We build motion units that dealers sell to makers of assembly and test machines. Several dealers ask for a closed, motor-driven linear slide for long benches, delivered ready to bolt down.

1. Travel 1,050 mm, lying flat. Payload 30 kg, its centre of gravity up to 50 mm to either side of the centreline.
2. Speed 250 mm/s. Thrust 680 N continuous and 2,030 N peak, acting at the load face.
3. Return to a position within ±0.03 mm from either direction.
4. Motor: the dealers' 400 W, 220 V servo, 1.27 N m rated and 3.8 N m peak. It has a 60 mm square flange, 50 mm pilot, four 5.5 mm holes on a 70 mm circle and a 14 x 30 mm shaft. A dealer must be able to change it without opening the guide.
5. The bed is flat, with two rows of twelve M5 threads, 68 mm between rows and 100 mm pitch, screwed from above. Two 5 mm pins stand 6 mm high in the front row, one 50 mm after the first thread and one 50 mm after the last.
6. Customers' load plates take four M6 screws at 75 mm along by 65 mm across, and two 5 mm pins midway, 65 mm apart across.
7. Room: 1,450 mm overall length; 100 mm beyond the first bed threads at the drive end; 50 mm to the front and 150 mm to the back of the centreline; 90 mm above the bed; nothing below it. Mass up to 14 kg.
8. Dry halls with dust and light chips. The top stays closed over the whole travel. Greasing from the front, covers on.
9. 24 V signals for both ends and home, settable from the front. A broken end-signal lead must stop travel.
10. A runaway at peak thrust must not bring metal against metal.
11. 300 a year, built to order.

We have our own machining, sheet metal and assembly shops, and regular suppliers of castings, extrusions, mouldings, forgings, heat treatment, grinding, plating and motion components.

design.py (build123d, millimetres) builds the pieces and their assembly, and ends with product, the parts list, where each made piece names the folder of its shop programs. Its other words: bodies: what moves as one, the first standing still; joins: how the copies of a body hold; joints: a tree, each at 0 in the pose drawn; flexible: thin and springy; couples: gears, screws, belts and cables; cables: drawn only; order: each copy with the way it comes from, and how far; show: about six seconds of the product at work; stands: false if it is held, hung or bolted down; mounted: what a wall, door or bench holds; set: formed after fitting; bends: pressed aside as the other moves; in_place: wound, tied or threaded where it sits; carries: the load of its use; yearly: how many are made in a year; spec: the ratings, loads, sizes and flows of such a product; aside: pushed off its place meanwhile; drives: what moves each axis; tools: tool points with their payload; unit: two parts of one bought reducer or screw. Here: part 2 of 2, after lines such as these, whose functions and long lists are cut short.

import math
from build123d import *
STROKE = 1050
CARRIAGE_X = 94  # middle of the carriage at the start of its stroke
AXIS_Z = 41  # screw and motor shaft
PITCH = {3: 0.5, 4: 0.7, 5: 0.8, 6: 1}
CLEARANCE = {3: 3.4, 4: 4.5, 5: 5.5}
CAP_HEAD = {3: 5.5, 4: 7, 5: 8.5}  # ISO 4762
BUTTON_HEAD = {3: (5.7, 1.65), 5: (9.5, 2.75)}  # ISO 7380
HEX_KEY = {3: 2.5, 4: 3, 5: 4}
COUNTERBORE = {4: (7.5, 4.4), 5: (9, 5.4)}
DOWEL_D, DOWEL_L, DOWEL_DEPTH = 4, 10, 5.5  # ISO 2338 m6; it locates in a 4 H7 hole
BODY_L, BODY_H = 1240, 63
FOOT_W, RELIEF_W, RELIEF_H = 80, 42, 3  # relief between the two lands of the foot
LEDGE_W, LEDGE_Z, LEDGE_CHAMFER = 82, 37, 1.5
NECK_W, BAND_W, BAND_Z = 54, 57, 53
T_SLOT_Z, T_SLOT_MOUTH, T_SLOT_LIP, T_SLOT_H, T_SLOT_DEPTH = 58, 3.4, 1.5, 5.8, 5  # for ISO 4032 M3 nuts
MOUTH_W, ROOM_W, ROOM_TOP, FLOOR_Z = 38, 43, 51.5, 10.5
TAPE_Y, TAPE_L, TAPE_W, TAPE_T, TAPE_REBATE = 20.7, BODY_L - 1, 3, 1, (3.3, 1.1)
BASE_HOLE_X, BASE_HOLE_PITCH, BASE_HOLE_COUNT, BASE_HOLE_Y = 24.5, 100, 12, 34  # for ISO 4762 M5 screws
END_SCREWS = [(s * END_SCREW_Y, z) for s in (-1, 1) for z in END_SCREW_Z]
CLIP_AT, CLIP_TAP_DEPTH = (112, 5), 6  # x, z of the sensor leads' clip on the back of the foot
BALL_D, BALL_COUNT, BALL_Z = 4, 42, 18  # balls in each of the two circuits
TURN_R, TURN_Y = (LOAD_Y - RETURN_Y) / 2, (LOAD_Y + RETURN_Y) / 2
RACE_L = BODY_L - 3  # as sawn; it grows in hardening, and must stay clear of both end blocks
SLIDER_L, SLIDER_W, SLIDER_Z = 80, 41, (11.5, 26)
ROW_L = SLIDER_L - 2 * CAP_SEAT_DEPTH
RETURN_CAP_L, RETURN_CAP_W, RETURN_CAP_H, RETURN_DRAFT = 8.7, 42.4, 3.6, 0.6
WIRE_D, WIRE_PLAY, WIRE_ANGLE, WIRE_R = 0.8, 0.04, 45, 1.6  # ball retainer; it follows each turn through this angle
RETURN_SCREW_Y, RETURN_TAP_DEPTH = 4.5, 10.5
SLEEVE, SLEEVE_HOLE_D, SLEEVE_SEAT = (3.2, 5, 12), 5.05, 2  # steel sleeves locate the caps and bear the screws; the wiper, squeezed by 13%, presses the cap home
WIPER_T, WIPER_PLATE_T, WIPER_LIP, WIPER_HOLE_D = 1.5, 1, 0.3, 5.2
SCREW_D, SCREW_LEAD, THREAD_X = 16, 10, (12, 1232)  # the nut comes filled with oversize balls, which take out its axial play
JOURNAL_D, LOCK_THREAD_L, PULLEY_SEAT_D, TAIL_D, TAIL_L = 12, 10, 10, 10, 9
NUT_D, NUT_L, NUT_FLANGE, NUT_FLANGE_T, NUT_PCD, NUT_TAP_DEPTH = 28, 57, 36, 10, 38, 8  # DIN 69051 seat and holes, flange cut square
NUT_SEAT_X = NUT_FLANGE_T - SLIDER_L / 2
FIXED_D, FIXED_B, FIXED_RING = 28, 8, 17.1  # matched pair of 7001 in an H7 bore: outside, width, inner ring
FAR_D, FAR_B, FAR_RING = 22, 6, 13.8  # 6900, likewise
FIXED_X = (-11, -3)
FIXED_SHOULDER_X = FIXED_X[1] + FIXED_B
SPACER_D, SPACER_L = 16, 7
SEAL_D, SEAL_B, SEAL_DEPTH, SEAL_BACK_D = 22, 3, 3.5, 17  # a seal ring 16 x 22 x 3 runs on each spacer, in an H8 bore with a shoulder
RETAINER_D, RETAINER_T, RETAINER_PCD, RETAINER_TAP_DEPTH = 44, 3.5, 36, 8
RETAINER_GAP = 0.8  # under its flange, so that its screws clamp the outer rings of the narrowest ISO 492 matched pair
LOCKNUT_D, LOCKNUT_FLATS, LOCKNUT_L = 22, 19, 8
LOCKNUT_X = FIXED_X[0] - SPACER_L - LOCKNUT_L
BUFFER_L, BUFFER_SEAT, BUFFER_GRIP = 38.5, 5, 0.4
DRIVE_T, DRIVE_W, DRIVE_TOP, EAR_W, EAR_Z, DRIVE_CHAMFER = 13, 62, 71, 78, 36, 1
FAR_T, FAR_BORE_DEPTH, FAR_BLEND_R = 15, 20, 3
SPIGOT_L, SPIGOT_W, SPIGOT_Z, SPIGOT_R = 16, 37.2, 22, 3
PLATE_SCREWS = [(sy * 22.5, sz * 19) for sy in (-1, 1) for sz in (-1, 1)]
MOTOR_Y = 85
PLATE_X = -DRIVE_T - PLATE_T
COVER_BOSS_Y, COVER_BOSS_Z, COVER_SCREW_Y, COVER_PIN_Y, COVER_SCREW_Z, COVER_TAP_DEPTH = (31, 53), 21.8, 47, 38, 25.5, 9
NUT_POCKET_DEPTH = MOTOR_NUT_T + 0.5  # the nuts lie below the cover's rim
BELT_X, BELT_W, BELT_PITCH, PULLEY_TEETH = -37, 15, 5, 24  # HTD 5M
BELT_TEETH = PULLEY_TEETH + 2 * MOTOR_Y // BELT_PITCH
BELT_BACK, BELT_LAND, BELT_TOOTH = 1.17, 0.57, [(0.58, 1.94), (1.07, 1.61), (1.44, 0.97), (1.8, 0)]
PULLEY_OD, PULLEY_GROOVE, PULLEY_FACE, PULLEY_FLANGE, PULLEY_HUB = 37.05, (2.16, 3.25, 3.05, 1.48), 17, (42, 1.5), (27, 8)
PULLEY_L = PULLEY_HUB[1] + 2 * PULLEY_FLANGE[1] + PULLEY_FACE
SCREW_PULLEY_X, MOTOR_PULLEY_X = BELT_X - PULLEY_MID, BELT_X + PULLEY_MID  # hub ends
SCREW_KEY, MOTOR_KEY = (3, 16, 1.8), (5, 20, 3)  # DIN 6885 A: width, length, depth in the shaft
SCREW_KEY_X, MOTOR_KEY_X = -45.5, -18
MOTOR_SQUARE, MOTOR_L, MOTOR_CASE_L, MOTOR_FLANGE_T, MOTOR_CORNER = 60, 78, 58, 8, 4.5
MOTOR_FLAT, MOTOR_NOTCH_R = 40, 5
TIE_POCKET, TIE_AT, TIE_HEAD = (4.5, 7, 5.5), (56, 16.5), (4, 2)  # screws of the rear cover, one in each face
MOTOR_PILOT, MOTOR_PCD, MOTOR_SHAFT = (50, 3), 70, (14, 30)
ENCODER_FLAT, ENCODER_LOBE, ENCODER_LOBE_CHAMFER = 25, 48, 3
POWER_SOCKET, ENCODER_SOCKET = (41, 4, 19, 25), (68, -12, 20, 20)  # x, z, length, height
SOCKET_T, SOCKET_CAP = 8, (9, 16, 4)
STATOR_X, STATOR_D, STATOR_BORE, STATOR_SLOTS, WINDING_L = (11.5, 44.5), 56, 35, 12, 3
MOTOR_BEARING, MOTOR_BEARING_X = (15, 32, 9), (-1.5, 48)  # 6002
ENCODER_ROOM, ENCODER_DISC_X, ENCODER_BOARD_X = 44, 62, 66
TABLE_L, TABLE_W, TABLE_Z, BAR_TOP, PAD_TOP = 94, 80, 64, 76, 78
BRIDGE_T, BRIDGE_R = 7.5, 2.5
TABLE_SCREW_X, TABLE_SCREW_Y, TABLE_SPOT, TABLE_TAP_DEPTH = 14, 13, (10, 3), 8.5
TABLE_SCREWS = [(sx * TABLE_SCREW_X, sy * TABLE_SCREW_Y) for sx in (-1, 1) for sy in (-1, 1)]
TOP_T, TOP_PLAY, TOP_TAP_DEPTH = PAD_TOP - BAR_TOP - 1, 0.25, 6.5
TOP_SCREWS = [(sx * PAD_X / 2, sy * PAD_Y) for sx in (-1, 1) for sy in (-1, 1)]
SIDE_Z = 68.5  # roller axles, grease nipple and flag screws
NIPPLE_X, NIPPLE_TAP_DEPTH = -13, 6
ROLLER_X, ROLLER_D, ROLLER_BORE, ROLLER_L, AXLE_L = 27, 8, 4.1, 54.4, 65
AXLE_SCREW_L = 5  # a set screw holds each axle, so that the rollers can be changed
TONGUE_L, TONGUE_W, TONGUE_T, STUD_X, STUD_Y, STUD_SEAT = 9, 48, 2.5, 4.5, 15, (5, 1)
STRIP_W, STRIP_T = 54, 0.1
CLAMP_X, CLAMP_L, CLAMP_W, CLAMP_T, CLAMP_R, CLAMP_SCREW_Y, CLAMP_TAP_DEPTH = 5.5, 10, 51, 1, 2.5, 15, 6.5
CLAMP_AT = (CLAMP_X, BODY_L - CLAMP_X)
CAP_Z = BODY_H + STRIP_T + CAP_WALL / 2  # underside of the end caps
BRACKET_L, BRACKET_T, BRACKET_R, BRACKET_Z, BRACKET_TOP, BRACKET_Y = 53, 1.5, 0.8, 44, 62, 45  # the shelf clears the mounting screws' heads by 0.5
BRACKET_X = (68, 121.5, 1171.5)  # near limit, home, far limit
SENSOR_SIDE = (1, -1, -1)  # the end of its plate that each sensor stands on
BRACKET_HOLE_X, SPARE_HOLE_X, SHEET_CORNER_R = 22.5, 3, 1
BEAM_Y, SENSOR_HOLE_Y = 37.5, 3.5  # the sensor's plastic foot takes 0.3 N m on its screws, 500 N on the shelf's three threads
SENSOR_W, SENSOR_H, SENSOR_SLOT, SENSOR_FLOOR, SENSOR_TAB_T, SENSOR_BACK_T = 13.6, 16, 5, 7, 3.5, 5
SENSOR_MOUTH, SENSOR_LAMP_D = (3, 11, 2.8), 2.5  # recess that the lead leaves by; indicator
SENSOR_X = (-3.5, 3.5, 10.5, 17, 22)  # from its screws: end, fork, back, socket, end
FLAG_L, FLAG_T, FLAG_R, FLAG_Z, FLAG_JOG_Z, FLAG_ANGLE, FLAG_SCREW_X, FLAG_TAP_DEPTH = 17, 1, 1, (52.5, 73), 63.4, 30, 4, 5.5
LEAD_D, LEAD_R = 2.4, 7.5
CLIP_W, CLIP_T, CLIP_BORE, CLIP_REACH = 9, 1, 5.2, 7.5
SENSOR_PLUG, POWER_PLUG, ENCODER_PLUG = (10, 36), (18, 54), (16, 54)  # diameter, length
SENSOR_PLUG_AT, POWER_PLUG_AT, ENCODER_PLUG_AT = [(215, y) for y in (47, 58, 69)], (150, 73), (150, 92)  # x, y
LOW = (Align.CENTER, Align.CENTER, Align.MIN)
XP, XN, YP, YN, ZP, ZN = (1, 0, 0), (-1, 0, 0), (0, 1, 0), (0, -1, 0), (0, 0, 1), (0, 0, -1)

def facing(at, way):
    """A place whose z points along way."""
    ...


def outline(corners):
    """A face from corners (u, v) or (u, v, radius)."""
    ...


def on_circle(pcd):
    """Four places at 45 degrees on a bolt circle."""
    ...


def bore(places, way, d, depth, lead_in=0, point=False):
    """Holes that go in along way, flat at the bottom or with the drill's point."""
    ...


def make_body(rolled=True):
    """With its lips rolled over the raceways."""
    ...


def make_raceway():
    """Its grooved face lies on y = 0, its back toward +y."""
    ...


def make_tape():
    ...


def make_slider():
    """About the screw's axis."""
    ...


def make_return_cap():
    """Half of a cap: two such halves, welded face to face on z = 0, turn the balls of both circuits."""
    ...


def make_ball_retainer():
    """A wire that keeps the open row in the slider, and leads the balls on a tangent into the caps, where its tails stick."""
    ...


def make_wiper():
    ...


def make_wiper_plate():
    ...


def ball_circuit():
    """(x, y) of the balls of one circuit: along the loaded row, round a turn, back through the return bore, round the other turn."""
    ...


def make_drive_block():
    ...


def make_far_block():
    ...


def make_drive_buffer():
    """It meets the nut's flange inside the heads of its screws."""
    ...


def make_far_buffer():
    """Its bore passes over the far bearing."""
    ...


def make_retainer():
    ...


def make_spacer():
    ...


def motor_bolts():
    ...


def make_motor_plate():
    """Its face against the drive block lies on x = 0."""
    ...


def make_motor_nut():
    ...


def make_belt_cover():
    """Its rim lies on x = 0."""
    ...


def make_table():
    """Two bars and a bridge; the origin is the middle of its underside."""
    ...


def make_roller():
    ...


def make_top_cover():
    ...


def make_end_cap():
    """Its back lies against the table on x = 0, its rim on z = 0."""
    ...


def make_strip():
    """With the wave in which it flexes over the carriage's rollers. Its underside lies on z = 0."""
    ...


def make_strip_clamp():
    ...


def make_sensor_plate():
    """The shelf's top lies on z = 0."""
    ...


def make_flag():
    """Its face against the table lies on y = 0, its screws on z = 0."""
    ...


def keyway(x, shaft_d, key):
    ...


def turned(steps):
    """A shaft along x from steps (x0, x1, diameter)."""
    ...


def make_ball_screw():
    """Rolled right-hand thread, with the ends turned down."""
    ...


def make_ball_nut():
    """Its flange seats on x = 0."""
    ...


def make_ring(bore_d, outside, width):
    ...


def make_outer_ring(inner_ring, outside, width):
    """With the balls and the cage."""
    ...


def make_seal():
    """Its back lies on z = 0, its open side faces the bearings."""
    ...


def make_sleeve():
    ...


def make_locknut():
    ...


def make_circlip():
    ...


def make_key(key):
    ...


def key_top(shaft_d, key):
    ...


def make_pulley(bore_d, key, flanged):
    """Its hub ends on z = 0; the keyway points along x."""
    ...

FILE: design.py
def belt_point(s, h):
    """The point s along the belt from the top of the screw's pulley, h outside the pitch line."""
    r = PULLEY_TEETH * BELT_PITCH / (2 * math.pi)
    lap, s = divmod(s, BELT_TEETH * BELT_PITCH / 2)
    a = max(s - MOTOR_Y, 0) / r
    y, z = min(s, MOTOR_Y) + (r + h) * math.sin(a), (r + h) * math.cos(a)
    return (MOTOR_Y - y, -z) if lap else (y, z)


def make_belt():
    half = [(u, -BELT_LAND - depth) for u, depth in BELT_TOOTH]
    teeth = [belt_point((k + 0.5) * BELT_PITCH + u, h) for k in range(BELT_TEETH) for u, h in [(-u, h) for u, h in half[::-1]] + half]
    with BuildPart() as belt:
        with BuildSketch(Plane.YZ):
            with Locations((MOTOR_Y / 2, 0)):
                SlotCenterToCenter(MOTOR_Y, 2 * belt_point(0, BELT_BACK)[1])
            Polygon(*teeth[::-1], align=None, mode=Mode.SUBTRACT)
        extrude(amount=BELT_W / 2, both=True)
    return belt.part


def square_section(quarter):
    """An outline of four equal corners, from the points of one."""
    return [(u * c - v * s, u * s + v * c, *r) for c, s in ((1, 0), (0, 1), (-1, 0), (0, -1)) for u, v, *r in quarter]


def motor_socket(x, z, length, height):
    """A connector with its plug, on the side away from the body."""
    with Locations(Location((x, MOTOR_SQUARE / 2, z), (-90, 0, 0))):
        Box(length, height, SOCKET_T, align=LOW)
    with Locations(Location((x, MOTOR_SQUARE / 2 + SOCKET_T, z), (-90, 0, 0))):
        Box(*SOCKET_CAP, align=LOW)


def make_motor_case():
    """Its flange lies on x = 0, the shaft points to -x."""
    side, flat, (journal, seat, width) = MOTOR_SQUARE / 2, MOTOR_FLAT / 2, MOTOR_BEARING
    with BuildPart() as case:
        with BuildSketch(Plane.YZ):
            add(outline(square_section([(side, side - MOTOR_CORNER), (side - MOTOR_CORNER, side)])))
            with Locations(*on_circle(MOTOR_PCD)):
                Circle(CLEARANCE[5] / 2, mode=Mode.SUBTRACT)
        extrude(amount=MOTOR_FLANGE_T)
        with BuildSketch(Plane.YZ.offset(MOTOR_FLANGE_T)):
            add(outline(square_section([(side, flat), (flat, flat, MOTOR_NOTCH_R), (flat, side)])))
        extrude(amount=MOTOR_CASE_L - MOTOR_FLANGE_T)
        for turn in range(0, 360, 90):
            with Locations(Rot(turn, 0, 0) * Pos(*TIE_AT, side - TIE_POCKET[2] / 2)):
                Box(*TIE_POCKET, align=(Align.MAX, Align.CENTER, Align.CENTER), mode=Mode.SUBTRACT)
                Cylinder(TIE_HEAD[0] / 2, TIE_HEAD[1], rotation=(0, -90, 0), align=LOW)
        add(turned([(-MOTOR_PILOT[1], 1, MOTOR_PILOT[0])]))
        motor_socket(*POWER_SOCKET)
        bore([(-MOTOR_PILOT[1], 0, 0)], XP, journal + 1, MOTOR_L)
        bore([(MOTOR_BEARING_X[0], 0, 0)], XP, seat, MOTOR_BEARING_X[1] + width - MOTOR_BEARING_X[0])
        bore([(MOTOR_BEARING_X[0] + width, 0, 0)], XP, STATOR_D, MOTOR_BEARING_X[1] - MOTOR_BEARING_X[0] - width)
    return case.part


def make_motor_stator():
    with BuildPart() as stator:
        with BuildSketch(Plane.YZ.offset(STATOR_X[0])):
            Circle(STATOR_D / 2)
            Circle(STATOR_BORE / 2, mode=Mode.SUBTRACT)
            with PolarLocations(STATOR_BORE / 2, STATOR_SLOTS):
                Rectangle(15, 2, mode=Mode.SUBTRACT)
        extrude(amount=STATOR_X[1] - STATOR_X[0])
        with BuildSketch(Plane.YZ.offset(STATOR_X[0] - WINDING_L)):  # a coil round each tooth
            with PolarLocations(STATOR_BORE / 2 + 4.5, STATOR_SLOTS, 180 / STATOR_SLOTS):
                Rectangle(6, 7)
        extrude(amount=STATOR_X[1] - STATOR_X[0] + 2 * WINDING_L)
    return stator.part


def make_encoder_cover():
    side, flat, lobe, c = MOTOR_SQUARE / 2, ENCODER_FLAT / 2, ENCODER_LOBE / 2, ENCODER_LOBE_CHAMFER
    half = [(side, flat), (lobe - 1.5, flat, 1.5), (lobe - 1.5, flat + 3.5), (lobe, flat + 3.5), (lobe, lobe - c)]
    with BuildPart() as cover:
        with BuildSketch(Plane.YZ.offset(MOTOR_CASE_L)):
            add(outline(square_section(half + [(v, u, *r) for u, v, *r in half[::-1]])))
        extrude(amount=MOTOR_L - MOTOR_CASE_L)
        motor_socket(*ENCODER_SOCKET)
        bore([(MOTOR_CASE_L, 0, 0)], XP, ENCODER_ROOM, MOTOR_L - MOTOR_CASE_L - 2)
    return cover.part


def make_encoder_board():
    with BuildPart() as board:
        with BuildSketch(Plane.YZ.offset(ENCODER_BOARD_X)):
            Circle(ENCODER_ROOM / 2)
        extrude(amount=1.6)
        with Locations((ENCODER_BOARD_X - 1, 0, 12)):  # read head
            Box(2, 8, 6)
        with Locations((ENCODER_BOARD_X + 2.3, -8, 0), (ENCODER_BOARD_X + 2.3, 8, -6)):
            Box(1.4, 9, 9)
    return board.part


def make_motor_rotor():
    """Shaft, magnets and code disc."""
    (d, length), journal = MOTOR_SHAFT, MOTOR_BEARING[0]
    front, rear = MOTOR_BEARING_X[0] + MOTOR_BEARING[2], MOTOR_BEARING_X[1]
    with BuildPart() as rotor:
        add(turned([(-length, -MOTOR_PILOT[1], d - 0.01), (-MOTOR_PILOT[1], front, journal), (front, STATOR_X[0], journal + 4), (*STATOR_X, STATOR_BORE - 1), (STATOR_X[1], rear, journal + 4),
                    (rear, MOTOR_CASE_L, journal), (MOTOR_CASE_L, ENCODER_DISC_X, 8), (ENCODER_DISC_X, ENCODER_DISC_X + 1, 32), (ENCODER_DISC_X + 1, ENCODER_DISC_X + 3, 8)]))
        keyway(MOTOR_KEY_X, d, MOTOR_KEY)
    return rotor.part


def make_sensor():
    """The origin lies between its two screws."""
    tip, fork, back, socket, end = SENSOR_X
    with BuildPart() as sensor:
        with BuildSketch(Plane.XZ):
            Polygon((tip, 0), (end, 0), (end, SENSOR_BACK_T - 1), (socket, SENSOR_BACK_T - 1), (socket, SENSOR_BACK_T), (back, SENSOR_BACK_T), (back, SENSOR_H),
                    (fork, SENSOR_H), (fork, SENSOR_TAB_T), (tip, SENSOR_TAB_T), align=None)
        extrude(amount=SENSOR_W / 2, both=True)
        with Locations((fork, 0, SENSOR_FLOOR)):
            Box(end, SENSOR_SLOT, SENSOR_H, align=LOW, mode=Mode.SUBTRACT)
        with Locations((end, 0, (SENSOR_BACK_T - 1) / 2)):
            Box(*SENSOR_MOUTH, align=(Align.MAX, Align.CENTER, Align.CENTER), mode=Mode.SUBTRACT)
        bore([((back + socket) / 2, 0, SENSOR_BACK_T)], ZN, SENSOR_LAMP_D, 0.5)
        bore([(0, s * SENSOR_HOLE_Y, 0) for s in (-1, 1)], ZP, 3.2, SENSOR_TAB_T)
    return sensor.part


def make_plug(d, length):
    """Round plug with a coupling ring and a key; its cable enters at x = 0."""
    with BuildPart() as plug:
        add(turned([(0, 10, 0.6 * d), (10, length - 14, 0.9 * d), (length - 14, length - 6, d), (length - 6, length, 0.8 * d)]))
        bore([(length, 0, 0)], XN, 0.6 * d, 6)
        with Locations((length - 3, 0, 0.3 * d)):
            Box(6, 0.1 * d, 0.1 * d)
    return plug.part


def make_lead_clip():
    """P-clip; its tab lies on y = 0, with the screw at the origin."""
    r = CLIP_BORE / 2 + CLIP_T
    with BuildPart() as clip:
        with BuildSketch(Plane.YZ):
            with Locations((0, CLIP_REACH)):
                Rectangle(2 * CLIP_T, CLIP_REACH + r, align=(Align.MIN, Align.MAX))
            with Locations((r, CLIP_REACH)):
                Circle(r)
                Circle(CLIP_BORE / 2, mode=Mode.SUBTRACT)
        extrude(amount=CLIP_W / 2, both=True)
        bore([(0, 0, 0)], YP, CLEARANCE[3], 2 * CLIP_T)
    return clip.part


def make_nipple():
    """DIN 3405 flush nipple, M6."""
    with BuildPart() as nipple:
        with BuildSketch():
            RegularPolygon(3.5, 6, major_radius=False)
        extrude(amount=3)
        with BuildSketch():
            Circle(3)
        extrude(amount=-5)
        Hole(1)
        with Locations((0, 0, 1.5)):
            Cone(1, 2.5, 1.5, align=LOW, mode=Mode.SUBTRACT)
    return nipple.part


# ---------------------------------------------------------------- standard parts
def make_screw(m, length, head):
    """head: the outline (r, z) above the bearing face, from its rim to its top."""
    with BuildPart() as screw:
        with BuildSketch(Plane.XZ):
            Polygon((0, -length), (m / 2 - 0.12 * m, -length), (m / 2, 0.12 * m - length), (m / 2, 0), *head, (0, head[-1][1]), align=None)
        revolve(axis=Axis.Z)
        with BuildSketch(Plane.XY.offset(head[-1][1])):
            RegularPolygon(min(HEX_KEY[m] / 2, 0.8 * head[-1][0]), 6, major_radius=False)
        extrude(amount=-0.5 * m, mode=Mode.SUBTRACT)
    return screw.part


def make_cap_screw(m, length):
    r = CAP_HEAD[m] / 2
    return make_screw(m, length, [(r, 0), (r, 0.9 * m), (r - 0.1 * m, m)])


def make_button_screw(m, length):
    d, h = BUTTON_HEAD[m]
    return make_screw(m, length, [(d / 2, 0), (d / 2, 0.15 * h), (0.45 * d, 0.45 * h), (0.35 * d, 0.78 * h), (0.22 * d, h)])


def make_flat_screw(length):
    """M3 with an extra low head."""
    return make_screw(3, length, [(3, 0), (3, 0.6), (2.8, 0.8)])


def make_set_screw(m, length):
    with BuildPart() as screw:
        with BuildSketch():
            Circle(m / 2)
        extrude(amount=-length)
        chamfer(screw.edges().sort_by(Axis.Z)[0], 0.12 * m)
        with BuildSketch():
            RegularPolygon(m / 4, 6, major_radius=False)
        extrude(amount=-0.4 * length, mode=Mode.SUBTRACT)
    return screw.part


def make_nut(m, flats, height):
    with BuildPart() as nut:
        with BuildSketch():
            RegularPolygon(flats / 2, 6, major_radius=False)
            Circle(m / 2, mode=Mode.SUBTRACT)
        extrude(amount=height)
    return nut.part


def make_dowel(length):
    with BuildPart() as dowel:
        Cylinder(DOWEL_D / 2, length, align=LOW)
        chamfer(dowel.edges().filter_by(GeomType.CIRCLE), 0.4)
    return dowel.part


def make_stud():
    """ISO 13918 PT, M3 x 6."""
    with BuildPart() as stud:
        Cylinder(2.25, STUD_SEAT[1] - 0.2, align=LOW)
        Cylinder(1.5, 6, align=LOW)
    return stud.part


def make_ball():
    with BuildPart() as ball:
        Sphere(BALL_D / 2)
    return ball.part


# ---------------------------------------------------------------- places
def on_axis(x, way=XP, y=0):
    """On the screw's or the motor's axis, z along way and x upward."""
    return Location(Plane(origin=(x, y, AXIS_Z), x_dir=ZP, z_dir=way))


def across(at, way):
    """z along way, with x across the module."""
    return Location(Plane(origin=at, x_dir=YP, z_dir=way))


def radial(place, height, tips, length):
    """Two set screws at right angles in a hub, their tips at these radii."""
    return [place * facing((way[0] * (r + length), way[1] * (r + length), height), way) for way, r in zip((XP, YP), tips)]


SIDES = (-1, 1)
ENDS = [Pos(CARRIAGE_X, 0, 0) * Rot(0, 0, turn) for turn in (180, 0)]  # the carriage's drive end and far end
MOTOR = Pos(-DRIVE_T, MOTOR_Y, AXIS_Z)
SCREW_PULLEY, MOTOR_PULLEY, LOCKNUT = on_axis(SCREW_PULLEY_X), on_axis(MOTOR_PULLEY_X, XN, MOTOR_Y), on_axis(LOCKNUT_X)
SENSORS = [Pos(x + s * BRACKET_HOLE_X, -BEAM_Y, BRACKET_Z) * Rot(0, 0, 90 + 90 * s) for x, s in zip(BRACKET_X, SENSOR_SIDE)]
SLOT_SCREW_X = [x + s * BRACKET_HOLE_X for x in BRACKET_X for s in SIDES]
BALLS = [(x, s * y) for s in SIDES for x, y in ball_circuit()]
WIPER_X, SLEEVE_X = ROW_L / 2 + RETURN_CAP_L, ROW_L / 2 - SLEEVE_SEAT
WIPER_PLATE_X = SLEEVE_X + SLEEVE[2]
CLAMP_Z = BODY_H + STRIP_T

if __name__ == "__main__":
    raceway, tape, spacer, roller, return_cap, end_cap = make_raceway(), make_tape(), make_spacer(), make_roller(), make_return_cap(), make_end_cap()
    wiper, wiper_plate, strip_clamp, sensor_plate, sensor = make_wiper(), make_wiper_plate(), make_strip_clamp(), make_sensor_plate(), make_sensor()
    ball, dowel, axle, stud = make_ball(), make_dowel(DOWEL_L), make_dowel(AXLE_L), make_stud()
    ball_retainer, sleeve, seal, motor_nut, sensor_plug = make_ball_retainer(), make_sleeve(), make_seal(), make_motor_nut(), make_plug(*SENSOR_PLUG)
    fixed_inner, fixed_outer, motor_bearing = make_ring(JOURNAL_D, FIXED_RING, FIXED_B), make_outer_ring(FIXED_RING, FIXED_D, FIXED_B), make_ring(*MOTOR_BEARING)
    m3x10, m3x20, m4x12, m4x20, m5x16, m5x20 = (make_cap_screw(*size) for size in ((3, 10), (3, 20), (4, 12), (4, 20), (5, 16), (5, 20)))
    button_m3x5, button_m3x6, button_m5x12 = (make_button_screw(*size) for size in ((3, 5), (3, 6), (5, 12)))
    flat_m3x6 = make_flat_screw(6)
    set_m3x3, set_m4x4, set_m4x6, set_m5x5 = (make_set_screw(*size) for size in ((3, 3), (4, 4), (4, 6), (5, 5)))
    nut_m3 = make_nut(3, 5.5, 2.4)
    assembly = Compound(children=[
        Location() * make_body(),  # Body-1
        *[Pos((BODY_L - RACE_L) / 2, s * ROOM_W / 2, BALL_Z) * Rot(90 - 90 * s, 0, 0) * raceway for s in SIDES],  # Raceway
        *[Pos(BODY_L / 2, s * TAPE_Y, BODY_H - TAPE_REBATE[1]) * tape for s in SIDES],  # Magnetic tape
        Pos(0, 0, AXIS_Z) * make_drive_block(),  # Drive block-1
        Pos(BODY_L, 0, AXIS_Z) * make_far_block(),  # Far block-1
        *[facing((COUNTERBORE[4][1] - DRIVE_T, y, z), XN) * m4x20 for y, z in END_SCREWS],  # Block screw
        *[facing((BODY_L + FAR_T - COUNTERBORE[4][1], y, z), XP) * m4x20 for y, z in END_SCREWS],  # Block screw
        on_axis(SPIGOT_L - BUFFER_SEAT) * make_drive_buffer(),  # Drive buffer-1
        on_axis(BODY_L - SPIGOT_L + BUFFER_SEAT, XN) * make_far_buffer(),  # Far buffer-1
        *[on_axis(x) * fixed_outer for x in FIXED_X],  # Fixed bearing outer ring
        on_axis(THREAD_X[1]) * make_outer_ring(FAR_RING, FAR_D, FAR_B),  # Far bearing outer ring-1
        on_axis(-DRIVE_T - RETAINER_GAP, XN) * make_retainer(),  # Bearing retainer-1
        *[place * seal for place in (on_axis(FIXED_SHOULDER_X + SEAL_DEPTH, XN), on_axis(FIXED_X[0] - SEAL_DEPTH))],  # Bearing seal
        *[facing((-DRIVE_T - RETAINER_GAP - RETAINER_T, y, AXIS_Z + z), XN) * m3x10 for y, z in on_circle(RETAINER_PCD)],  # Retainer screw
        Pos(0, 0, AXIS_Z) * make_ball_screw(),  # Ball screw-1
        *[on_axis(x) * fixed_inner for x in FIXED_X],  # Fixed bearing inner ring
        on_axis(THREAD_X[1]) * make_ring(TAIL_D, FAR_RING, FAR_B),  # Far bearing inner ring-1
        *[on_axis(x) * spacer for x in (FIXED_SHOULDER_X, FIXED_X[0] - SPACER_L)],  # Spacer
        LOCKNUT * make_locknut(),  # Locknut-1
        *[place * set_m3x3 for place in radial(LOCKNUT, LOCKNUT_L / 2, [JOURNAL_D / 2] * 2, 3)],  # Locknut set screw
        on_axis(THREAD_X[1] + FAR_B) * make_circlip(),  # Circlip-1
        Pos(SCREW_KEY_X, 0, AXIS_Z + PULLEY_SEAT_D / 2 - SCREW_KEY[2]) * make_key(SCREW_KEY),  # Screw key-1
        SCREW_PULLEY * make_pulley(PULLEY_SEAT_D, SCREW_KEY, flanged=False),  # Screw pulley-1
        *[place * set_m4x6 for place in radial(SCREW_PULLEY, PULLEY_HUB[1] / 2, [key_top(PULLEY_SEAT_D, SCREW_KEY), PULLEY_SEAT_D / 2], 6)],  # Screw pulley set screw
        Pos(-DRIVE_T, 0, AXIS_Z) * make_motor_plate(),  # Motor plate-1
        *[facing((PLATE_X + COUNTERBORE[5][1], y, AXIS_Z + z), XN) * m5x16 for y, z in PLATE_SCREWS],  # Plate screw
        MOTOR * make_motor_case(),  # Servo motor-1
        MOTOR * make_motor_stator(),  # Motor stator-1
        *[on_axis(x - DRIVE_T, XP, MOTOR_Y) * motor_bearing for x in MOTOR_BEARING_X],  # Motor bearing
        MOTOR * make_encoder_cover(),  # Encoder cover-1
        MOTOR * make_encoder_board(),  # Encoder board-1
        MOTOR * make_motor_rotor(),  # Motor rotor-1
        MOTOR * Pos(MOTOR_KEY_X, 0, MOTOR_SHAFT[0] / 2 - MOTOR_KEY[2]) * make_key(MOTOR_KEY),  # Motor key-1
        MOTOR_PULLEY * make_pulley(MOTOR_SHAFT[0], MOTOR_KEY, flanged=True),  # Motor pulley-1
        *[place * set_m4x4 for place in radial(MOTOR_PULLEY, PULLEY_HUB[1] / 2, [key_top(MOTOR_SHAFT[0], MOTOR_KEY), MOTOR_SHAFT[0] / 2], 4)],  # Motor pulley set screw
        *[facing((MOTOR_FLANGE_T - DRIVE_T, y, AXIS_Z + z), XP) * m5x20 for y, z in motor_bolts()],  # Motor screw
        *[across((PLATE_X + NUT_POCKET_DEPTH, y, AXIS_Z + z), XN) * motor_nut for y, z in motor_bolts()],  # Motor nut
        Pos(BELT_X, 0, AXIS_Z) * make_belt(),  # Belt-1
        Pos(PLATE_X, 0, AXIS_Z) * make_belt_cover(),  # Belt cover-1
        *[facing((PLATE_X - DOWEL_L / 2, COVER_PIN_Y, AXIS_Z + s * COVER_SCREW_Z), XP) * dowel for s in SIDES],  # Cover dowel
        *[facing((-DRIVE_T - COUNTERBORE[4][1], COVER_SCREW_Y, AXIS_Z + s * COVER_SCREW_Z), XP) * m4x12 for s in SIDES],  # Cover screw
        Pos(CARRIAGE_X, 0, AXIS_Z) * make_slider(),  # Slider-1
        Pos(CARRIAGE_X + NUT_SEAT_X, 0, AXIS_Z) * make_ball_nut(),  # Ball nut-1
        *[facing((CARRIAGE_X - SLIDER_L / 2, y, AXIS_Z + z), XN) * m5x16 for y, z in on_circle(NUT_PCD)],  # Flange screw
        *[Pos(CARRIAGE_X + x, y, BALL_Z) * ball for x, y in BALLS],  # Guide ball
        *[end * Pos(ROW_L / 2, 0, BALL_Z) * Rot(turn, 0, 0) * return_cap for end in ENDS for turn in (0, 180)],  # Return cap
        *[end * Pos(0, 0, BALL_Z) * ball_retainer for end in ENDS],  # Ball retainer
        *[end * facing((SLEEVE_X, s * RETURN_SCREW_Y, BALL_Z), XP) * sleeve for end in ENDS for s in SIDES],  # Return sleeve
        *[end * across((WIPER_X, 0, BALL_Z), XP) * wiper for end in ENDS],  # Wiper
        *[end * across((WIPER_PLATE_X, 0, BALL_Z), XP) * wiper_plate for end in ENDS],  # Wiper plate
        *[end * facing((WIPER_PLATE_X + WIPER_PLATE_T, s * RETURN_SCREW_Y, BALL_Z), XP) * m3x20 for end in ENDS for s in SIDES],  # Wiper screw
        Pos(CARRIAGE_X, 0, TABLE_Z) * make_table(),  # Table-1
        *[Pos(CARRIAGE_X + s * TABLE_SCREW_X, 0, TABLE_Z - DOWEL_L / 2) * dowel for s in SIDES],  # Table dowel
        *[Pos(CARRIAGE_X + x, y, TABLE_Z + BRIDGE_T - TABLE_SPOT[1]) * button_m5x12 for x, y in TABLE_SCREWS],  # Table screw
        Location(Plane(origin=(CARRIAGE_X + NIPPLE_X, -TABLE_W / 2, SIDE_Z), x_dir=ZP, z_dir=YN)) * make_nipple(),  # Grease nipple-1
        *[facing((CARRIAGE_X + s * ROLLER_X, TABLE_W / 2 - AXLE_SCREW_L, SIDE_Z), YN) * axle for s in SIDES],  # Roller axle
        *[facing((CARRIAGE_X + s * ROLLER_X, TABLE_W / 2, SIDE_Z), YP) * set_m5x5 for s in SIDES],  # Axle set screw
        *[facing((CARRIAGE_X + s * ROLLER_X, -ROLLER_L / 2, SIDE_Z), YP) * roller for s in SIDES],  # Strip roller
        Pos(0, 0, BODY_H) * make_strip(),  # Sealing strip-1
        *[Pos(x, 0, CLAMP_Z) * strip_clamp for x in CLAMP_AT],  # Strip clamp
        *[Pos(x, s * CLAMP_SCREW_Y, CLAMP_Z + CLAMP_T) * flat_m3x6 for x in CLAMP_AT for s in SIDES],  # Clamp screw
        Pos(CARRIAGE_X, 0, BAR_TOP) * make_top_cover(),  # Top cover-1
        *[Pos(CARRIAGE_X + x, y, BAR_TOP + TOP_T) * flat_m3x6 for x, y in TOP_SCREWS],  # Top screw
        *[end * Pos(TABLE_L / 2, 0, CAP_Z) * end_cap for end in ENDS],  # End cap
        *[end * facing((TABLE_L / 2 - STUD_X, s * STUD_Y, BAR_TOP), ZN) * stud for end in ENDS for s in SIDES],  # Cap stud
        *[end * across((TABLE_L / 2 - STUD_X, s * STUD_Y, BAR_TOP - TONGUE_T), ZN) * nut_m3 for end in ENDS for s in SIDES],  # Cap nut
        Pos(CARRIAGE_X, -TABLE_W / 2, SIDE_Z) * make_flag(),  # Flag-1
        *[facing((CARRIAGE_X + s * FLAG_SCREW_X, -TABLE_W / 2 - FLAG_T, SIDE_Z), YN) * button_m3x5 for s in SIDES],  # Flag screw
        *[Pos(x, -BAND_W / 2, BRACKET_Z) * sensor_plate for x in BRACKET_X],  # Sensor plate
        *[facing((x, -BAND_W / 2 - BRACKET_T, T_SLOT_Z), YN) * button_m3x6 for x in SLOT_SCREW_X],  # Slot screw
        *[Pos(x, T_SLOT_LIP - BAND_W / 2, T_SLOT_Z) * Rot(-90, 0, 0) * nut_m3 for x in SLOT_SCREW_X],  # Slot nut
        *[place * sensor for place in SENSORS],  # Slot sensor
        *[place * Pos(0, s * SENSOR_HOLE_Y, SENSOR_TAB_T) * button_m3x5 for place in SENSORS for s in SIDES],  # Sensor screw
        Pos(CLIP_AT[0], FOOT_W / 2, CLIP_AT[1]) * make_lead_clip(),  # Lead clip-1
        facing((CLIP_AT[0], FOOT_W / 2 + 2 * CLIP_T, CLIP_AT[1]), YP) * button_m3x6,  # Clip screw-1
        *[Pos(*at, SENSOR_PLUG[0] / 2) * sensor_plug for at in SENSOR_PLUG_AT],  # Sensor plug
        Pos(*POWER_PLUG_AT, POWER_PLUG[0] / 2) * make_plug(*POWER_PLUG),  # Power plug-1
        Pos(*ENCODER_PLUG_AT, ENCODER_PLUG[0] / 2) * make_plug(*ENCODER_PLUG),  # Encoder plug-1
    ])


# ---------------------------------------------------------------- product
def copies(name, last, first=1):
    return [f"{name}-{k}" for k in range(first, last + 1)]


def put(names, way, travel):
    return {"put": [names] if isinstance(names, str) else names, "from": way, "travel": travel}


def thread(male, d, pitch, start, end):
    return {"male": male, "d": d, "pitch": pitch, "from": start, "to": end}


def hub_threads(m, height, inner, outer):
    return [thread(False, m, PITCH[m], (inner[0], 0, height), (outer, 0, height)), thread(False, m, PITCH[m], (0, inner[1], height), (0, outer, height))]


def balls_where(test):
    return [f"Guide ball-{k + 1}" for k, (x, y) in enumerate(BALLS) if test(x, y)]


def load_balls(names, way, travel):
    """Neighbours go in turn."""
    return [put(names[k::2], way, travel) for k in (0, 1)]


def return_cap_group(k, side):
    """The halves are welded; then the balls are rolled into each turn from its inner mouth."""
    steps = [{"put": [f"Return cap-{2 * k - 1}"]}, put(f"Return cap-{2 * k}", ZP, 10)]
    for n, (x, y) in sorted(enumerate(BALLS, 1), key=lambda ball: -abs(ball[1][1])):
        if side * x > ROW_L / 2:
            row, angle = math.copysign(1, y), math.degrees(math.atan2(abs(x) - ROW_L / 2, TURN_Y - abs(y)))
            turn = {"at": (CARRIAGE_X + side * ROW_L / 2, row * TURN_Y, BALL_Z), "axis": ZP, "angle": -side * row * angle}
            steps.append({**put(f"Guide ball-{n}", (-side, 0, 0), 10), "turn": turn})
    return {"group": f"return cap {k}", "steps": steps}


def slider_end(k, side):
    way = (side, 0, 0)
    parts = (f"@return cap {k}", copies("Return sleeve", 2 * k, 2 * k - 1), f"Wiper-{k}", f"Wiper plate-{k}", copies("Wiper screw", 2 * k, 2 * k - 1))
    return [return_cap_group(k, side), *[put(names, way, 25) for names in parts]]


def sensor_group(k):
    return {"group": f"sensor {k}", "steps": [{"put": [f"Sensor plate-{k}"]}, put(f"Slot sensor-{k}", ZP, 25), put(copies("Sensor screw", 2 * k, 2 * k - 1), ZP, 20)]}


def route(*points):
    return [["frame", at, way] for at, way in points]


LEAD_PITCH, NOOK_Y = LEAD_D + 0.1, -(NECK_W + LEAD_D) / 2 - 0.1  # the leads lie one on another between the neck and the mounting screws

def lead_to_nook(k, z):
    """Along its shelf, and from the plate's end to the neck; the far limit's lead goes on in the T-slot."""
    side, r, shelf = -SENSOR_SIDE[k], LEAD_R, BRACKET_Z + (SENSOR_BACK_T - 1) / 2
    out, end = BRACKET_X[k] + side * (SENSOR_X[-1] - BRACKET_HOLE_X), BRACKET_X[k] + side * (BRACKET_L / 2 + 1)
    way = [((x, -BEAM_Y, shelf), (side, 0, 0)) for x in (out - side * SENSOR_MOUTH[0], out + side)]
    if k == 0:
        return way + [((end + r, -BEAM_Y, shelf), XN), ((end - 2 * r, NOOK_Y, z + 1), XN)]
    wide = NOOK_Y - 2 * r
    way += [((end, wide, shelf), XP), ((end + r, NOOK_Y - r, (shelf + z) / 2), (0, 2 * r, z - shelf)), ((end, NOOK_Y, z), XN)]
    if k == 1:
        return way
    band, slot = -(BAND_W + LEAD_D) / 2 - 0.2, T_SLOT_DEPTH / 2 + 0.7 - BAND_W / 2
    enter, leave = BRACKET_X[2] - BRACKET_L / 2, BRACKET_X[1] + BRACKET_L / 2 + 2 * r
    ramp = [(0, NOOK_Y, z, 0), (2 * r, band, (z + T_SLOT_Z) / 2, 1), (4 * r, band, T_SLOT_Z, 0), (6 * r, slot, T_SLOT_Z, 0)]
    return way + [((enter - x, y, h), (-1, 0, rise)) for x, y, h, rise in ramp] + [((leave + x, y, h), (-1, 0, -rise)) for x, y, h, rise in ramp[::-1]]


def sensor_lead(k):
    """On to the drive end, round the drive block in the open gap under the belt box, through the clip and into its own plug."""
    layer = (len(BRACKET_X) - 1 - k) * LEAD_PITCH
    r, z, low = LEAD_R + layer, LEDGE_Z + LEAD_PITCH / 2 + layer, CLIP_AT[1]
    x, y, back = -DRIVE_T - r, -(DRIVE_W + LEAD_PITCH) / 2, FOOT_W / 2 + CLIP_BORE / 2 + CLIP_T
    dy, dz = (0.58 * LEAD_D * f(math.radians(210 + 120 * (2 - k))) for f in (math.cos, math.sin))  # the three as a bundle
    clip = [((CLIP_AT[0] + s * CLIP_W / 2, back + dy, CLIP_AT[1] + CLIP_REACH + dz), XP) for s in SIDES]
    (plug_x, plug_y), floor = SENSOR_PLUG_AT[2 - k], SENSOR_PLUG[0] / 2
    return route(*lead_to_nook(k, z), ((BASE_HOLE_X - LEAD_R, NOOK_Y, z), XN), ((2, y, z), XN), ((-DRIVE_T, y, z), XN), ((x, y, z - r), ZN),
                 ((x, y, low + LEAD_R), ZN), ((x, y + LEAD_R, low), YP), ((x, back - LEAD_R, low), YP), ((-DRIVE_T, back + layer, low), XP),
                 ((CLIP_AT[0] - 6 * LEAD_R, back + layer, low), XP), *clip, ((plug_x - 6 * LEAD_R, back + 2 * layer, floor), XP), ((plug_x, plug_y, floor), XP))


SOCKET_Y = MOTOR_Y + MOTOR_SQUARE / 2 + SOCKET_T / 2
POWER_AT = (POWER_SOCKET[0] - DRIVE_T, SOCKET_Y, AXIS_Z + POWER_SOCKET[1] - POWER_SOCKET[3] / 2)
ENCODER_AT = (MOTOR_L - DRIVE_T, SOCKET_Y, AXIS_Z + ENCODER_SOCKET[1] - 4)
ALUMINIUM = {"material": "aluminium 6061-T6", "finish": "silver anodised aluminium"}
STAINLESS = {"material": "stainless steel 304", "finish": "stainless steel"}
LOW_SCREW = {"bought": "extra low head socket screw M3 x 6, stainless", **STAINLESS, "grams": 0.5, "threads": [thread(True, 3, PITCH[3], (0, 0, 0), (0, 0, -6))]}
SERVO = "AC servo motor 400 W 220 V 2.8 A, 60 frame, 1.27 N m, 3000 rpm, 17 bit encoder"
BALL_SCREW = "ball screw and nut 16 x 10, C7, thread 1220 long, 10.8 kN, no axial play; ends, square flange and grease groove to order"
FIXED_BEARING = "angular contact ball bearing 7001, 12 x 28 x 8, matched pair DB (back to back), light preload, P5, greased"
PULLEY = "timing pulley HTD 5M, 24 teeth, 15 mm belt, keyway"
SLIDER_PARTS = ["Slider-1", "Ball nut-1", *copies("Flange screw", 4), *copies("Guide ball", len(BALLS)), *copies("Ball retainer", 2), *copies("Return cap", 4), *copies("Return sleeve", 4),
                *copies("Wiper", 2), *copies("Wiper plate", 2), *copies("Wiper screw", 4), *copies("Table dowel", 2)]
AT_FAR_END = {"aside": {name: (STROKE, 0, 0) for name in SLIDER_PARTS}}

product = {
    "name": "Ball screw linear module, size 80, 1050 stroke, folded servo",
    "yearly": 300,
    "pieces": {
        "Body": {"folder": "body", "material": "aluminium 6063-T6", "finish": "silver anodised aluminium", "set": True},
        "Raceway": {"folder": "raceway", "material": "bearing steel 100Cr6", "finish": "bright steel"},
        "Drive block": {"folder": "drive_block", **ALUMINIUM},
        "Far block": {"folder": "far_block", **ALUMINIUM},
        "Drive buffer": {"folder": "drive_buffer", "material": "TPU", "finish": "amber plastic"},
        "Far buffer": {"folder": "far_buffer", "material": "TPU", "finish": "amber plastic"},
        "Bearing retainer": {"folder": "retainer", "material": "free-cutting steel 11SMnPb30", "finish": "blackened steel"},
        "Spacer": {"folder": "spacer", "material": "steel C45", "finish": "blackened steel"},
        "Motor plate": {"folder": "motor_plate", **ALUMINIUM},
        "Motor nut": {"folder": "motor_nut", "material": "structural steel S355", "finish": "zinc steel"},
        "Belt cover": {"folder": "belt_cover", **ALUMINIUM},
        "Slider": {"folder": "slider", "material": "bearing steel 100Cr6", "finish": "bright steel"},
        "Return cap": {"folder": "return_cap", "material": "acetal (POM)", "finish": "green plastic"},
        "Ball retainer": {"folder": "ball_retainer", "material": "stainless spring steel 301", "finish": "stainless steel", "flexible": True},
        "Wiper": {"folder": "wiper", "material": "rubber NBR", "finish": "black rubber"},
        "Wiper plate": {"folder": "wiper_plate", **STAINLESS},
        "Table": {"folder": "table", **ALUMINIUM},
        "Strip roller": {"folder": "roller", "material": "acetal (POM)", "finish": "white plastic"},
        "Top cover": {"folder": "top_cover", **STAINLESS},
        "End cap": {"folder": "end_cap", "material": "acetal (POM)", "finish": "light grey plastic"},
        "Sealing strip": {"folder": "strip", "material": "stainless spring steel 301", "finish": "stainless steel", "flexible": True},
        "Strip clamp": {"folder": "strip_clamp", **STAINLESS},
        "Sensor plate": {"folder": "sensor_plate", "material": "steel DC01", "finish": "zinc steel"},
        "Flag": {"folder": "flag", **STAINLESS},
        "Magnetic tape": {"bought": "self-adhesive magnetic tape 3 x 1", "material": "bonded ferrite", "finish": "black plastic", "grams": 14},
        "Ball screw": {"bought": BALL_SCREW, "material": "bearing steel", "finish": "bright steel", "grams": 1820,
                       "threads": [thread(True, JOURNAL_D, 1, (SCREW_PULLEY_X + PULLEY_L, 0, 0), (SCREW_PULLEY_X + PULLEY_L + LOCK_THREAD_L, 0, 0))]},
        "Ball nut": {"bought": BALL_SCREW, "material": "bearing steel", "finish": "grey steel", "grams": 210},
        "Fixed bearing outer ring": {"bought": FIXED_BEARING, "material": "bearing steel", "finish": "bright steel", "grams": 15},
        "Fixed bearing inner ring": {"bought": FIXED_BEARING, "material": "bearing steel", "finish": "bright steel", "grams": 7},
        "Far bearing outer ring": {"bought": "BEARING 6900"},
        "Far bearing inner ring": {"bought": "BEARING 6900"},
        "Bearing seal": {"bought": "rotary shaft seal 16 x 22 x 3, type G, nbr", "material": "rubber", "finish": "black rubber", "grams": 1.3},
        "Return sleeve": {"bought": "round spacer M3 x 12, bore 3.2, outside 5, steel", "material": "steel", "finish": "zinc steel", "grams": 1.1},
        "Locknut": {"bought": "bearing lock nut M12 x 1 with two set screw holes", "material": "steel C45", "finish": "blackened steel", "grams": 14,
                    "threads": [thread(False, JOURNAL_D, 1, (0, 0, 0), (0, 0, LOCKNUT_L)), *hub_threads(3, LOCKNUT_L / 2, [JOURNAL_D / 2] * 2, LOCKNUT_FLATS / 2)]},
        "Circlip": {"bought": "shaft circlip DIN 471 10 x 1, groove 9.6 x 1.1", "material": "spring steel", "finish": "blackened spring steel", "grams": 0.4, "flexible": True},
        "Screw key": {"bought": "parallel key DIN6885 A 3 x 3 x 16, steel C45", "material": "steel C45", "finish": "bright steel", "grams": 1.1},
        "Motor key": {"bought": "parallel key DIN6885 A 5 x 5 x 20, steel C45", "material": "steel C45", "finish": "bright steel", "grams": 3.7},
        "Screw pulley": {"bought": f"{PULLEY}, bore 10, no flanges", "material": "aluminium 6061", "finish": "aluminium", "grams": 57,
                         "threads": hub_threads(4, PULLEY_HUB[1] / 2, [key_top(PULLEY_SEAT_D, SCREW_KEY), PULLEY_SEAT_D / 2], PULLEY_HUB[0] / 2)},
        "Motor pulley": {"bought": f"{PULLEY}, bore 14, two flanges", "material": "aluminium 6061", "finish": "aluminium", "grams": 55,
                         "threads": hub_threads(4, PULLEY_HUB[1] / 2, [key_top(MOTOR_SHAFT[0], MOTOR_KEY), MOTOR_SHAFT[0] / 2], PULLEY_HUB[0] / 2)},
        "Belt": {"bought": "timing belt round-tooth 5 mm, 15 wide, endless, 290 long, 58 teeth", "material": "rubber", "finish": "black rubber", "grams": 15, "flexible": True},
        "Servo motor": {"bought": SERVO, "material": "aluminium", "finish": "light grey paint", "grams": 210},
        "Motor stator": {"bought": SERVO, "material": "electrical steel and copper", "finish": "copper", "grams": 400},
        "Motor bearing": {"bought": SERVO, "material": "bearing steel", "finish": "bright steel", "grams": 30},
        "Encoder cover": {"bought": SERVO, "material": "aluminium", "finish": "light grey paint", "grams": 65},
        "Encoder board": {"bought": SERVO, "material": "FR4", "finish": "green plastic", "grams": 8},
        "Motor rotor": {"bought": SERVO, "material": "steel", "finish": "bright steel", "grams": 320},
        "Slot sensor": {"bought": "slot photo sensor 5 mm, NPN, 24 V 15 mA, with lead", "material": "PBT", "finish": "light grey plastic", "grams": 4},
        "Sensor plug": {"bought": "circular plug M8 A, 3 pins, keyed, moulded on the lead, 30 V 3 A", "material": "PA6", "finish": "grey plastic", "grams": 5},
        "Lead clip": {"bought": "nylon P-clip 5 mm, for M3", "material": "PA6", "finish": "grey plastic", "grams": 0.4},
        "Power plug": {"bought": "circular motor plug, 3 poles and earth, keyed, 250 V 10 A", "material": "PA6", "finish": "grey plastic", "grams": 28},
        "Encoder plug": {"bought": "circular encoder plug, 7 pins, shielded, keyed, 30 V 2 A", "material": "PA6", "finish": "grey plastic", "grams": 22},
        "Grease nipple": {"bought": "flush grease nipple M6, DIN 3405", "material": "brass", "finish": "nickel", "grams": 2, "threads": [thread(True, 6, 1, (0, 0, 0), (0, 0, -5))]},
        "Cap stud": {"bought": "weld stud M3 x 6, ISO 13918 PT, stainless A2", "material": "stainless steel 304", "finish": "stainless steel", "grams": 0.4, "threads": [thread(True, 3, 0.5, (0, 0, 2), (0, 0, 6))]},
        "Top screw": LOW_SCREW,
        "Clamp screw": LOW_SCREW,
        "Guide ball": {"bought": "BALL 4"},
        **{name: {"bought": size, "finish": "nickel"} for name, size in {
            "Block screw": "ISO4762 M4x20", "Motor screw": "ISO4762 M5x20", "Cover screw": "ISO4762 M4x12",
            "Flag screw": "ISO7380 M3x5", "Slot screw": "ISO7380 M3x6", "Sensor screw": "ISO7380 M3x5", "Clip screw": "ISO7380 M3x6"}.items()},
        **{name: {"bought": size} for name, size in {
            "Cover dowel": "ISO2338 4x10", "Table dowel": "ISO2338 4x10", "Roller axle": "ISO2338 4x65",
            "Retainer screw": "ISO4762 M3x10", "Plate screw": "ISO4762 M5x16", "Flange screw": "ISO4762 M5x16", "Wiper screw": "ISO4762 M3x20", "Table screw": "ISO7380 M5x12",
            "Locknut set screw": "ISO4026 M3x3", "Screw pulley set screw": "ISO4026 M4x6", "Motor pulley set screw": "ISO4026 M4x4", "Axle set screw": "ISO4026 M5x5",
            "Cap nut": "ISO4032 M3", "Slot nut": "ISO4032 M3"}.items()},
    },
    "bodies": {
        "frame": ["Body-1"],
        "carriage": [*SLIDER_PARTS, "Table-1", *copies("Table screw", 4), "Grease nipple-1", *copies("Roller axle", 2), *copies("Axle set screw", 2), "Top cover-1",
                     *copies("Top screw", 4), *copies("End cap", 2), *copies("Cap stud", 4), *copies("Cap nut", 4), "Flag-1", *copies("Flag screw", 2)],
        "screw": ["Ball screw-1", *copies("Fixed bearing inner ring", 2), "Far bearing inner ring-1", *copies("Spacer", 2), "Locknut-1", *copies("Locknut set screw", 2), "Circlip-1",
                  "Screw key-1", "Screw pulley-1", *copies("Screw pulley set screw", 2)],
        "rotor": ["Motor rotor-1", "Motor key-1", "Motor pulley-1", *copies("Motor pulley set screw", 2)],
        "roller 1": ["Strip roller-1"],
        "roller 2": ["Strip roller-2"],
    },
    # The body's lips are rolled over the raceways. The halves of a return cap are welded ultrasonically.
    "joins": [
        *[[f"Raceway-{k}", "Body-1", "stake"] for k in (1, 2)],
        *[[f"Magnetic tape-{k}", "Body-1", "glue"] for k in (1, 2)],
        *[[f"Return cap-{k}", f"Return cap-{k + 1}", "weld"] for k in (1, 3)],
        ["Bearing seal-1", "Drive block-1", "press"], ["Bearing seal-2", "Bearing retainer-1", "press"],
        *[[f"Cover dowel-{k}", "Motor plate-1", "press"] for k in (1, 2)],
        *[[f"Table dowel-{k}", "Slider-1", "press"] for k in (1, 2)],
        ["Drive buffer-1", "Drive block-1", "press"], ["Far buffer-1", "Far block-1", "press"],
        *[[f"Cap stud-{k}", "Top cover-1", "weld"] for k in (1, 2, 3, 4)],
    ],
    # The range is the controller's. The limit sensors trip 2 and 3.5 beyond its ends; the buffers stand 4.5 and 6.5 beyond them.
    "joints": [
        {"name": "carriage", "type": "slide", "on": "frame", "moves": "carriage", "at": (CARRIAGE_X, 0, BALL_Z), "axis": XP, "range": [0, STROKE]},
        {"name": "screw", "type": "hinge", "on": "frame", "moves": "screw", "at": (0, 0, AXIS_Z), "axis": XP},
        {"name": "rotor", "type": "hinge", "on": "frame", "moves": "rotor", "at": (0, MOTOR_Y, AXIS_Z), "axis": XP},
        *[{"name": f"roller {k}", "type": "hinge", "on": "carriage", "moves": f"roller {k}", "at": (CARRIAGE_X + s * ROLLER_X, 0, SIDE_Z), "axis": YP} for k, s in zip((1, 2), SIDES)],
    ],
    "couples": [
        {"follows": "screw", "drive": "carriage", "ratio": -360 / SCREW_LEAD, "between": ["Ball screw-1", "Ball nut-1"], "unit": True},
        {"follows": "rotor", "drive": "screw", "between": ["Motor pulley-1", "Screw pulley-1"], "belt": "Belt-1"},
        *[{"follows": f"roller {k}", "drive": "carriage", "between": [f"Strip roller-{k}", "Sealing strip-1"], "friction": True} for k in (1, 2)],
    ],
    # The strip stays still; the carriage lifts it ahead and lays it down behind, and only the rollers and the caps' lips bend it.
    "bends": [[f"Wiper-{k}", f"Raceway-{side}"] for k in (1, 2) for side in (1, 2)] + [["Sealing strip-1", name] for name in [*copies("Strip roller", 2), *copies("End cap", 2)]],
    # 1.27 N m (3.8 peak) x 2 pi / 10 mm x 0.85; the screw's whip limits it to 1500 rpm.
    "drives": [{"joint": "carriage", "by": ["Motor stator-1", "Motor rotor-1"], "rated": 680, "peak": 2030, "speed": 250, "brake": False}],
    "tools": [{"on": "Table-1", "at": (CARRIAGE_X, 0, PAD_TOP), "payload_kg": 30}],
    "carries": [{"on": ["Table-1"], "newtons": 300}],
    # Supply, from the servo drive in the machine's cabinet, which is left out:
    #   220 V three-phase, 2.8 A rated and 8.5 A peak: drive U V W PE - power plug - 4 x 0.75 mm2 - motor winding and case
    #   5 V, 0.1 A: drive's encoder port - encoder plug - shielded pairs - encoder board
    #   24 V, 45 mA: cabinet supply - a plug and a lead (+24 V, 0 V, output) for each of near limit, home and far limit;
    #   the NPN outputs go to the drive's inputs and conduct while lit, so a broken lead stops travel
    #   The drive trips on the motor's overload, and a 6 A breaker stands before it.
    #   The machine's stop button opens the drive's safe-torque-off input and its contactor. There is no brake.
    "cables": [
        {"d": 6, "finish": "light grey plastic", "through": route((POWER_AT, ZN), ((POWER_AT[0] + 24, SOCKET_Y, 8), XP), ((100, 97, 4), (0.7, -0.7, 0)), ((*POWER_PLUG_AT, POWER_PLUG[0] / 2), XP))},
        {"d": 5, "finish": "light grey plastic", "through": route((ENCODER_AT, XP), ((105, 107, 12), (0.8, -0.45, -0.3)), ((*ENCODER_PLUG_AT, ENCODER_PLUG[0] / 2), XP))},
        *[{"d": LEAD_D, "finish": "light grey plastic", "through": sensor_lead(k)} for k in range(len(BRACKET_X))],
    ],
    "order": [
        {"put": ["Body-1"]},
        # The raceways are slid in and rolled fast; their grooves are then ground together in the body, and washed.
        put(copies("Raceway", 2), XN, BODY_L + 10),
        put(copies("Magnetic tape", 2), ZP, 10),
        {"group": "slider", "steps": [
            {"put": ["Slider-1"]},
            put(copies("Table dowel", 2), ZP, 15),
            *slider_end(1, -1),
            *[put(b, XP, SLIDER_L + 10) for b in sorted(balls_where(lambda x, y: abs(x) <= ROW_L / 2 and abs(y) < TURN_Y), key=lambda b: BALLS[int(b.split("-")[1]) - 1][0])],
            *[{"put": [f"Ball retainer-{k}"], "path": [(RETURN_CAP_L, 0, 0), (0, s * 10, 0)]} for k, s in zip((1, 2), SIDES)],
            *slider_end(2, 1),
            # The open rows are pressed in past the springy retainers.
            *[{**step, "aside": {f"Ball retainer-{k}": (0, 0, BALL_D / 2 + WIRE_D)}} for k, s in zip((1, 2), SIDES)
              for step in load_balls(balls_where(lambda x, y: abs(x) <= ROW_L / 2 and s * y > TURN_Y), (0, s, 0), 10)],
            put(["Ball screw-1", "Ball nut-1"], XN, BODY_L),
            put(copies("Flange screw", 4), XN, 30),
            put(["Far bearing inner ring-1", "Far bearing outer ring-1"], XP, 20),
            put("Circlip-1", XP, 10),
            put("Spacer-1", XN, 75),
            {"group": "drive end", "steps": [{"put": ["Drive block-1"]}, put("Drive buffer-1", XP, 10), put("Bearing seal-1", XN, 30)]},
            put("@drive end", XN, 120),
            *[put([f"Fixed bearing inner ring-{k}", f"Fixed bearing outer ring-{k}"], XN, 70) for k in (2, 1)],
            {"group": "retainer", "steps": [{"put": ["Bearing retainer-1"]}, put("Bearing seal-2", XP, 10)]},
            put("@retainer", XN, 55),
            put(copies("Retainer screw", 4), XN, 20),
            put("Spacer-2", XN, 55),
            put("Locknut-1", XN, 45),
            put("Locknut set screw-1", ZP, 15), put("Locknut set screw-2", YN, 15)]},
        # The drive block comes in on the screw, close to the nut, which centres it; its screws clamp it where it stands.
        put("@slider", XN, BODY_L + 20),
        put(copies("Block screw", 4), XN, 30),
        *[put(f"Slot nut-{k}", XP, BODY_L + 10 - x) for k, x in enumerate(SLOT_SCREW_X, 1)],
        # The slider is run to the far end, where it centres the far block in the same way.
        {"group": "far end", "steps": [{"put": ["Far block-1"]}, put("Far buffer-1", XN, 10)]},
        {**put("@far end", XP, 60), **AT_FAR_END},
        {**put(copies("Block screw", 8, 5), XP, 30), **AT_FAR_END},
        {"group": "table", "steps": [{"put": ["Table-1"]}, put(copies("Strip roller", 2), ZP, 20), put(copies("Roller axle", 2), YP, TABLE_W),
                                     put(copies("Axle set screw", 2), YP, 10), put("Grease nipple-1", YN, 10)]},
        put("@table", ZP, 30),
        put(copies("Table screw", 4), ZP, 25),
        put("Sealing strip-1", ZP, 30),
        put(copies("Strip clamp", 2), ZP, 20),
        put(copies("Clamp screw", 4), ZP, 20),
        {"group": "hood", "steps": [{"put": ["Top cover-1"]}, put(copies("Cap stud", 4), ZN, 10), put(copies("End cap", 2), ZN, 15), put(copies("Cap nut", 4), ZN, 15)]},
        put("@hood", ZP, 30),
        put(copies("Top screw", 4), ZP, 15),
        put("Motor plate-1", XN, 50),
        put(copies("Plate screw", 4), XN, 25),
        put(copies("Cover dowel", 2), XN, 15),
        put("Screw key-1", ZP, 10),
        put("Screw pulley-1", XN, 35),
        put("Screw pulley set screw-1", ZP, 20), put("Screw pulley set screw-2", YN, 20),
        {"group": "motor", "steps": [
            {"put": ["Servo motor-1", "Motor stator-1", *copies("Motor bearing", 2), "Encoder cover-1", "Encoder board-1", "Motor rotor-1"]},
            put("Motor key-1", ZP, 10), put("Motor pulley-1", XN, 35), put("Motor pulley set screw-1", ZP, 20), put("Motor pulley set screw-2", YP, 20)]},
        put("@motor", XP, 45),
        put(copies("Motor nut", 4), XN, 35),
        *[{"put": [f"Motor screw-{k}"], "path": [(22, 0, 0), (0, 0, math.copysign(20, z))]} for k, (y, z) in enumerate(motor_bolts(), 1)],
        # With the motor slid inward, the belt is hooked over its pulley and drawn on to the screw's, which has no flanges.
        {"put": ["Belt-1"], "in_place": "wound"},
        put("Belt cover-1", XN, 45),
        put(copies("Cover screw", 2), XP, 20),
        *[step for k in (1, 2, 3) for step in (sensor_group(k), put(f"@sensor {k}", YN, 30), put(copies("Slot screw", 2 * k, 2 * k - 1), YN, 25))],
        {"put": ["Flag-1"], "path": [(70, 0, 0), (0, -15, 0)]},
        put(copies("Flag screw", 2), YN, 15),
        put("Lead clip-1", YP, 12),
        put("Clip screw-1", YP, 12),
        put([*copies("Sensor plug", 3), "Power plug-1", "Encoder plug-1"], YP, 90),
    ],
    "show": [{"move": {"carriage": STROKE}, "seconds": 4.2, "steady": True}, {"move": {"carriage": STROKE / 2}, "seconds": 2.1, "steady": True}],
    "stands": False,
    "mounted": ["Body-1"],
    "spec": {"grams": 12000, "size": [1314, None, PAD_TOP], "volts": 220, "watts": 400, "loads": [{"on": "Table-1", "newtons": 300, "way": ZN}, {"joint": "carriage", "newtons": 2030}]},
}
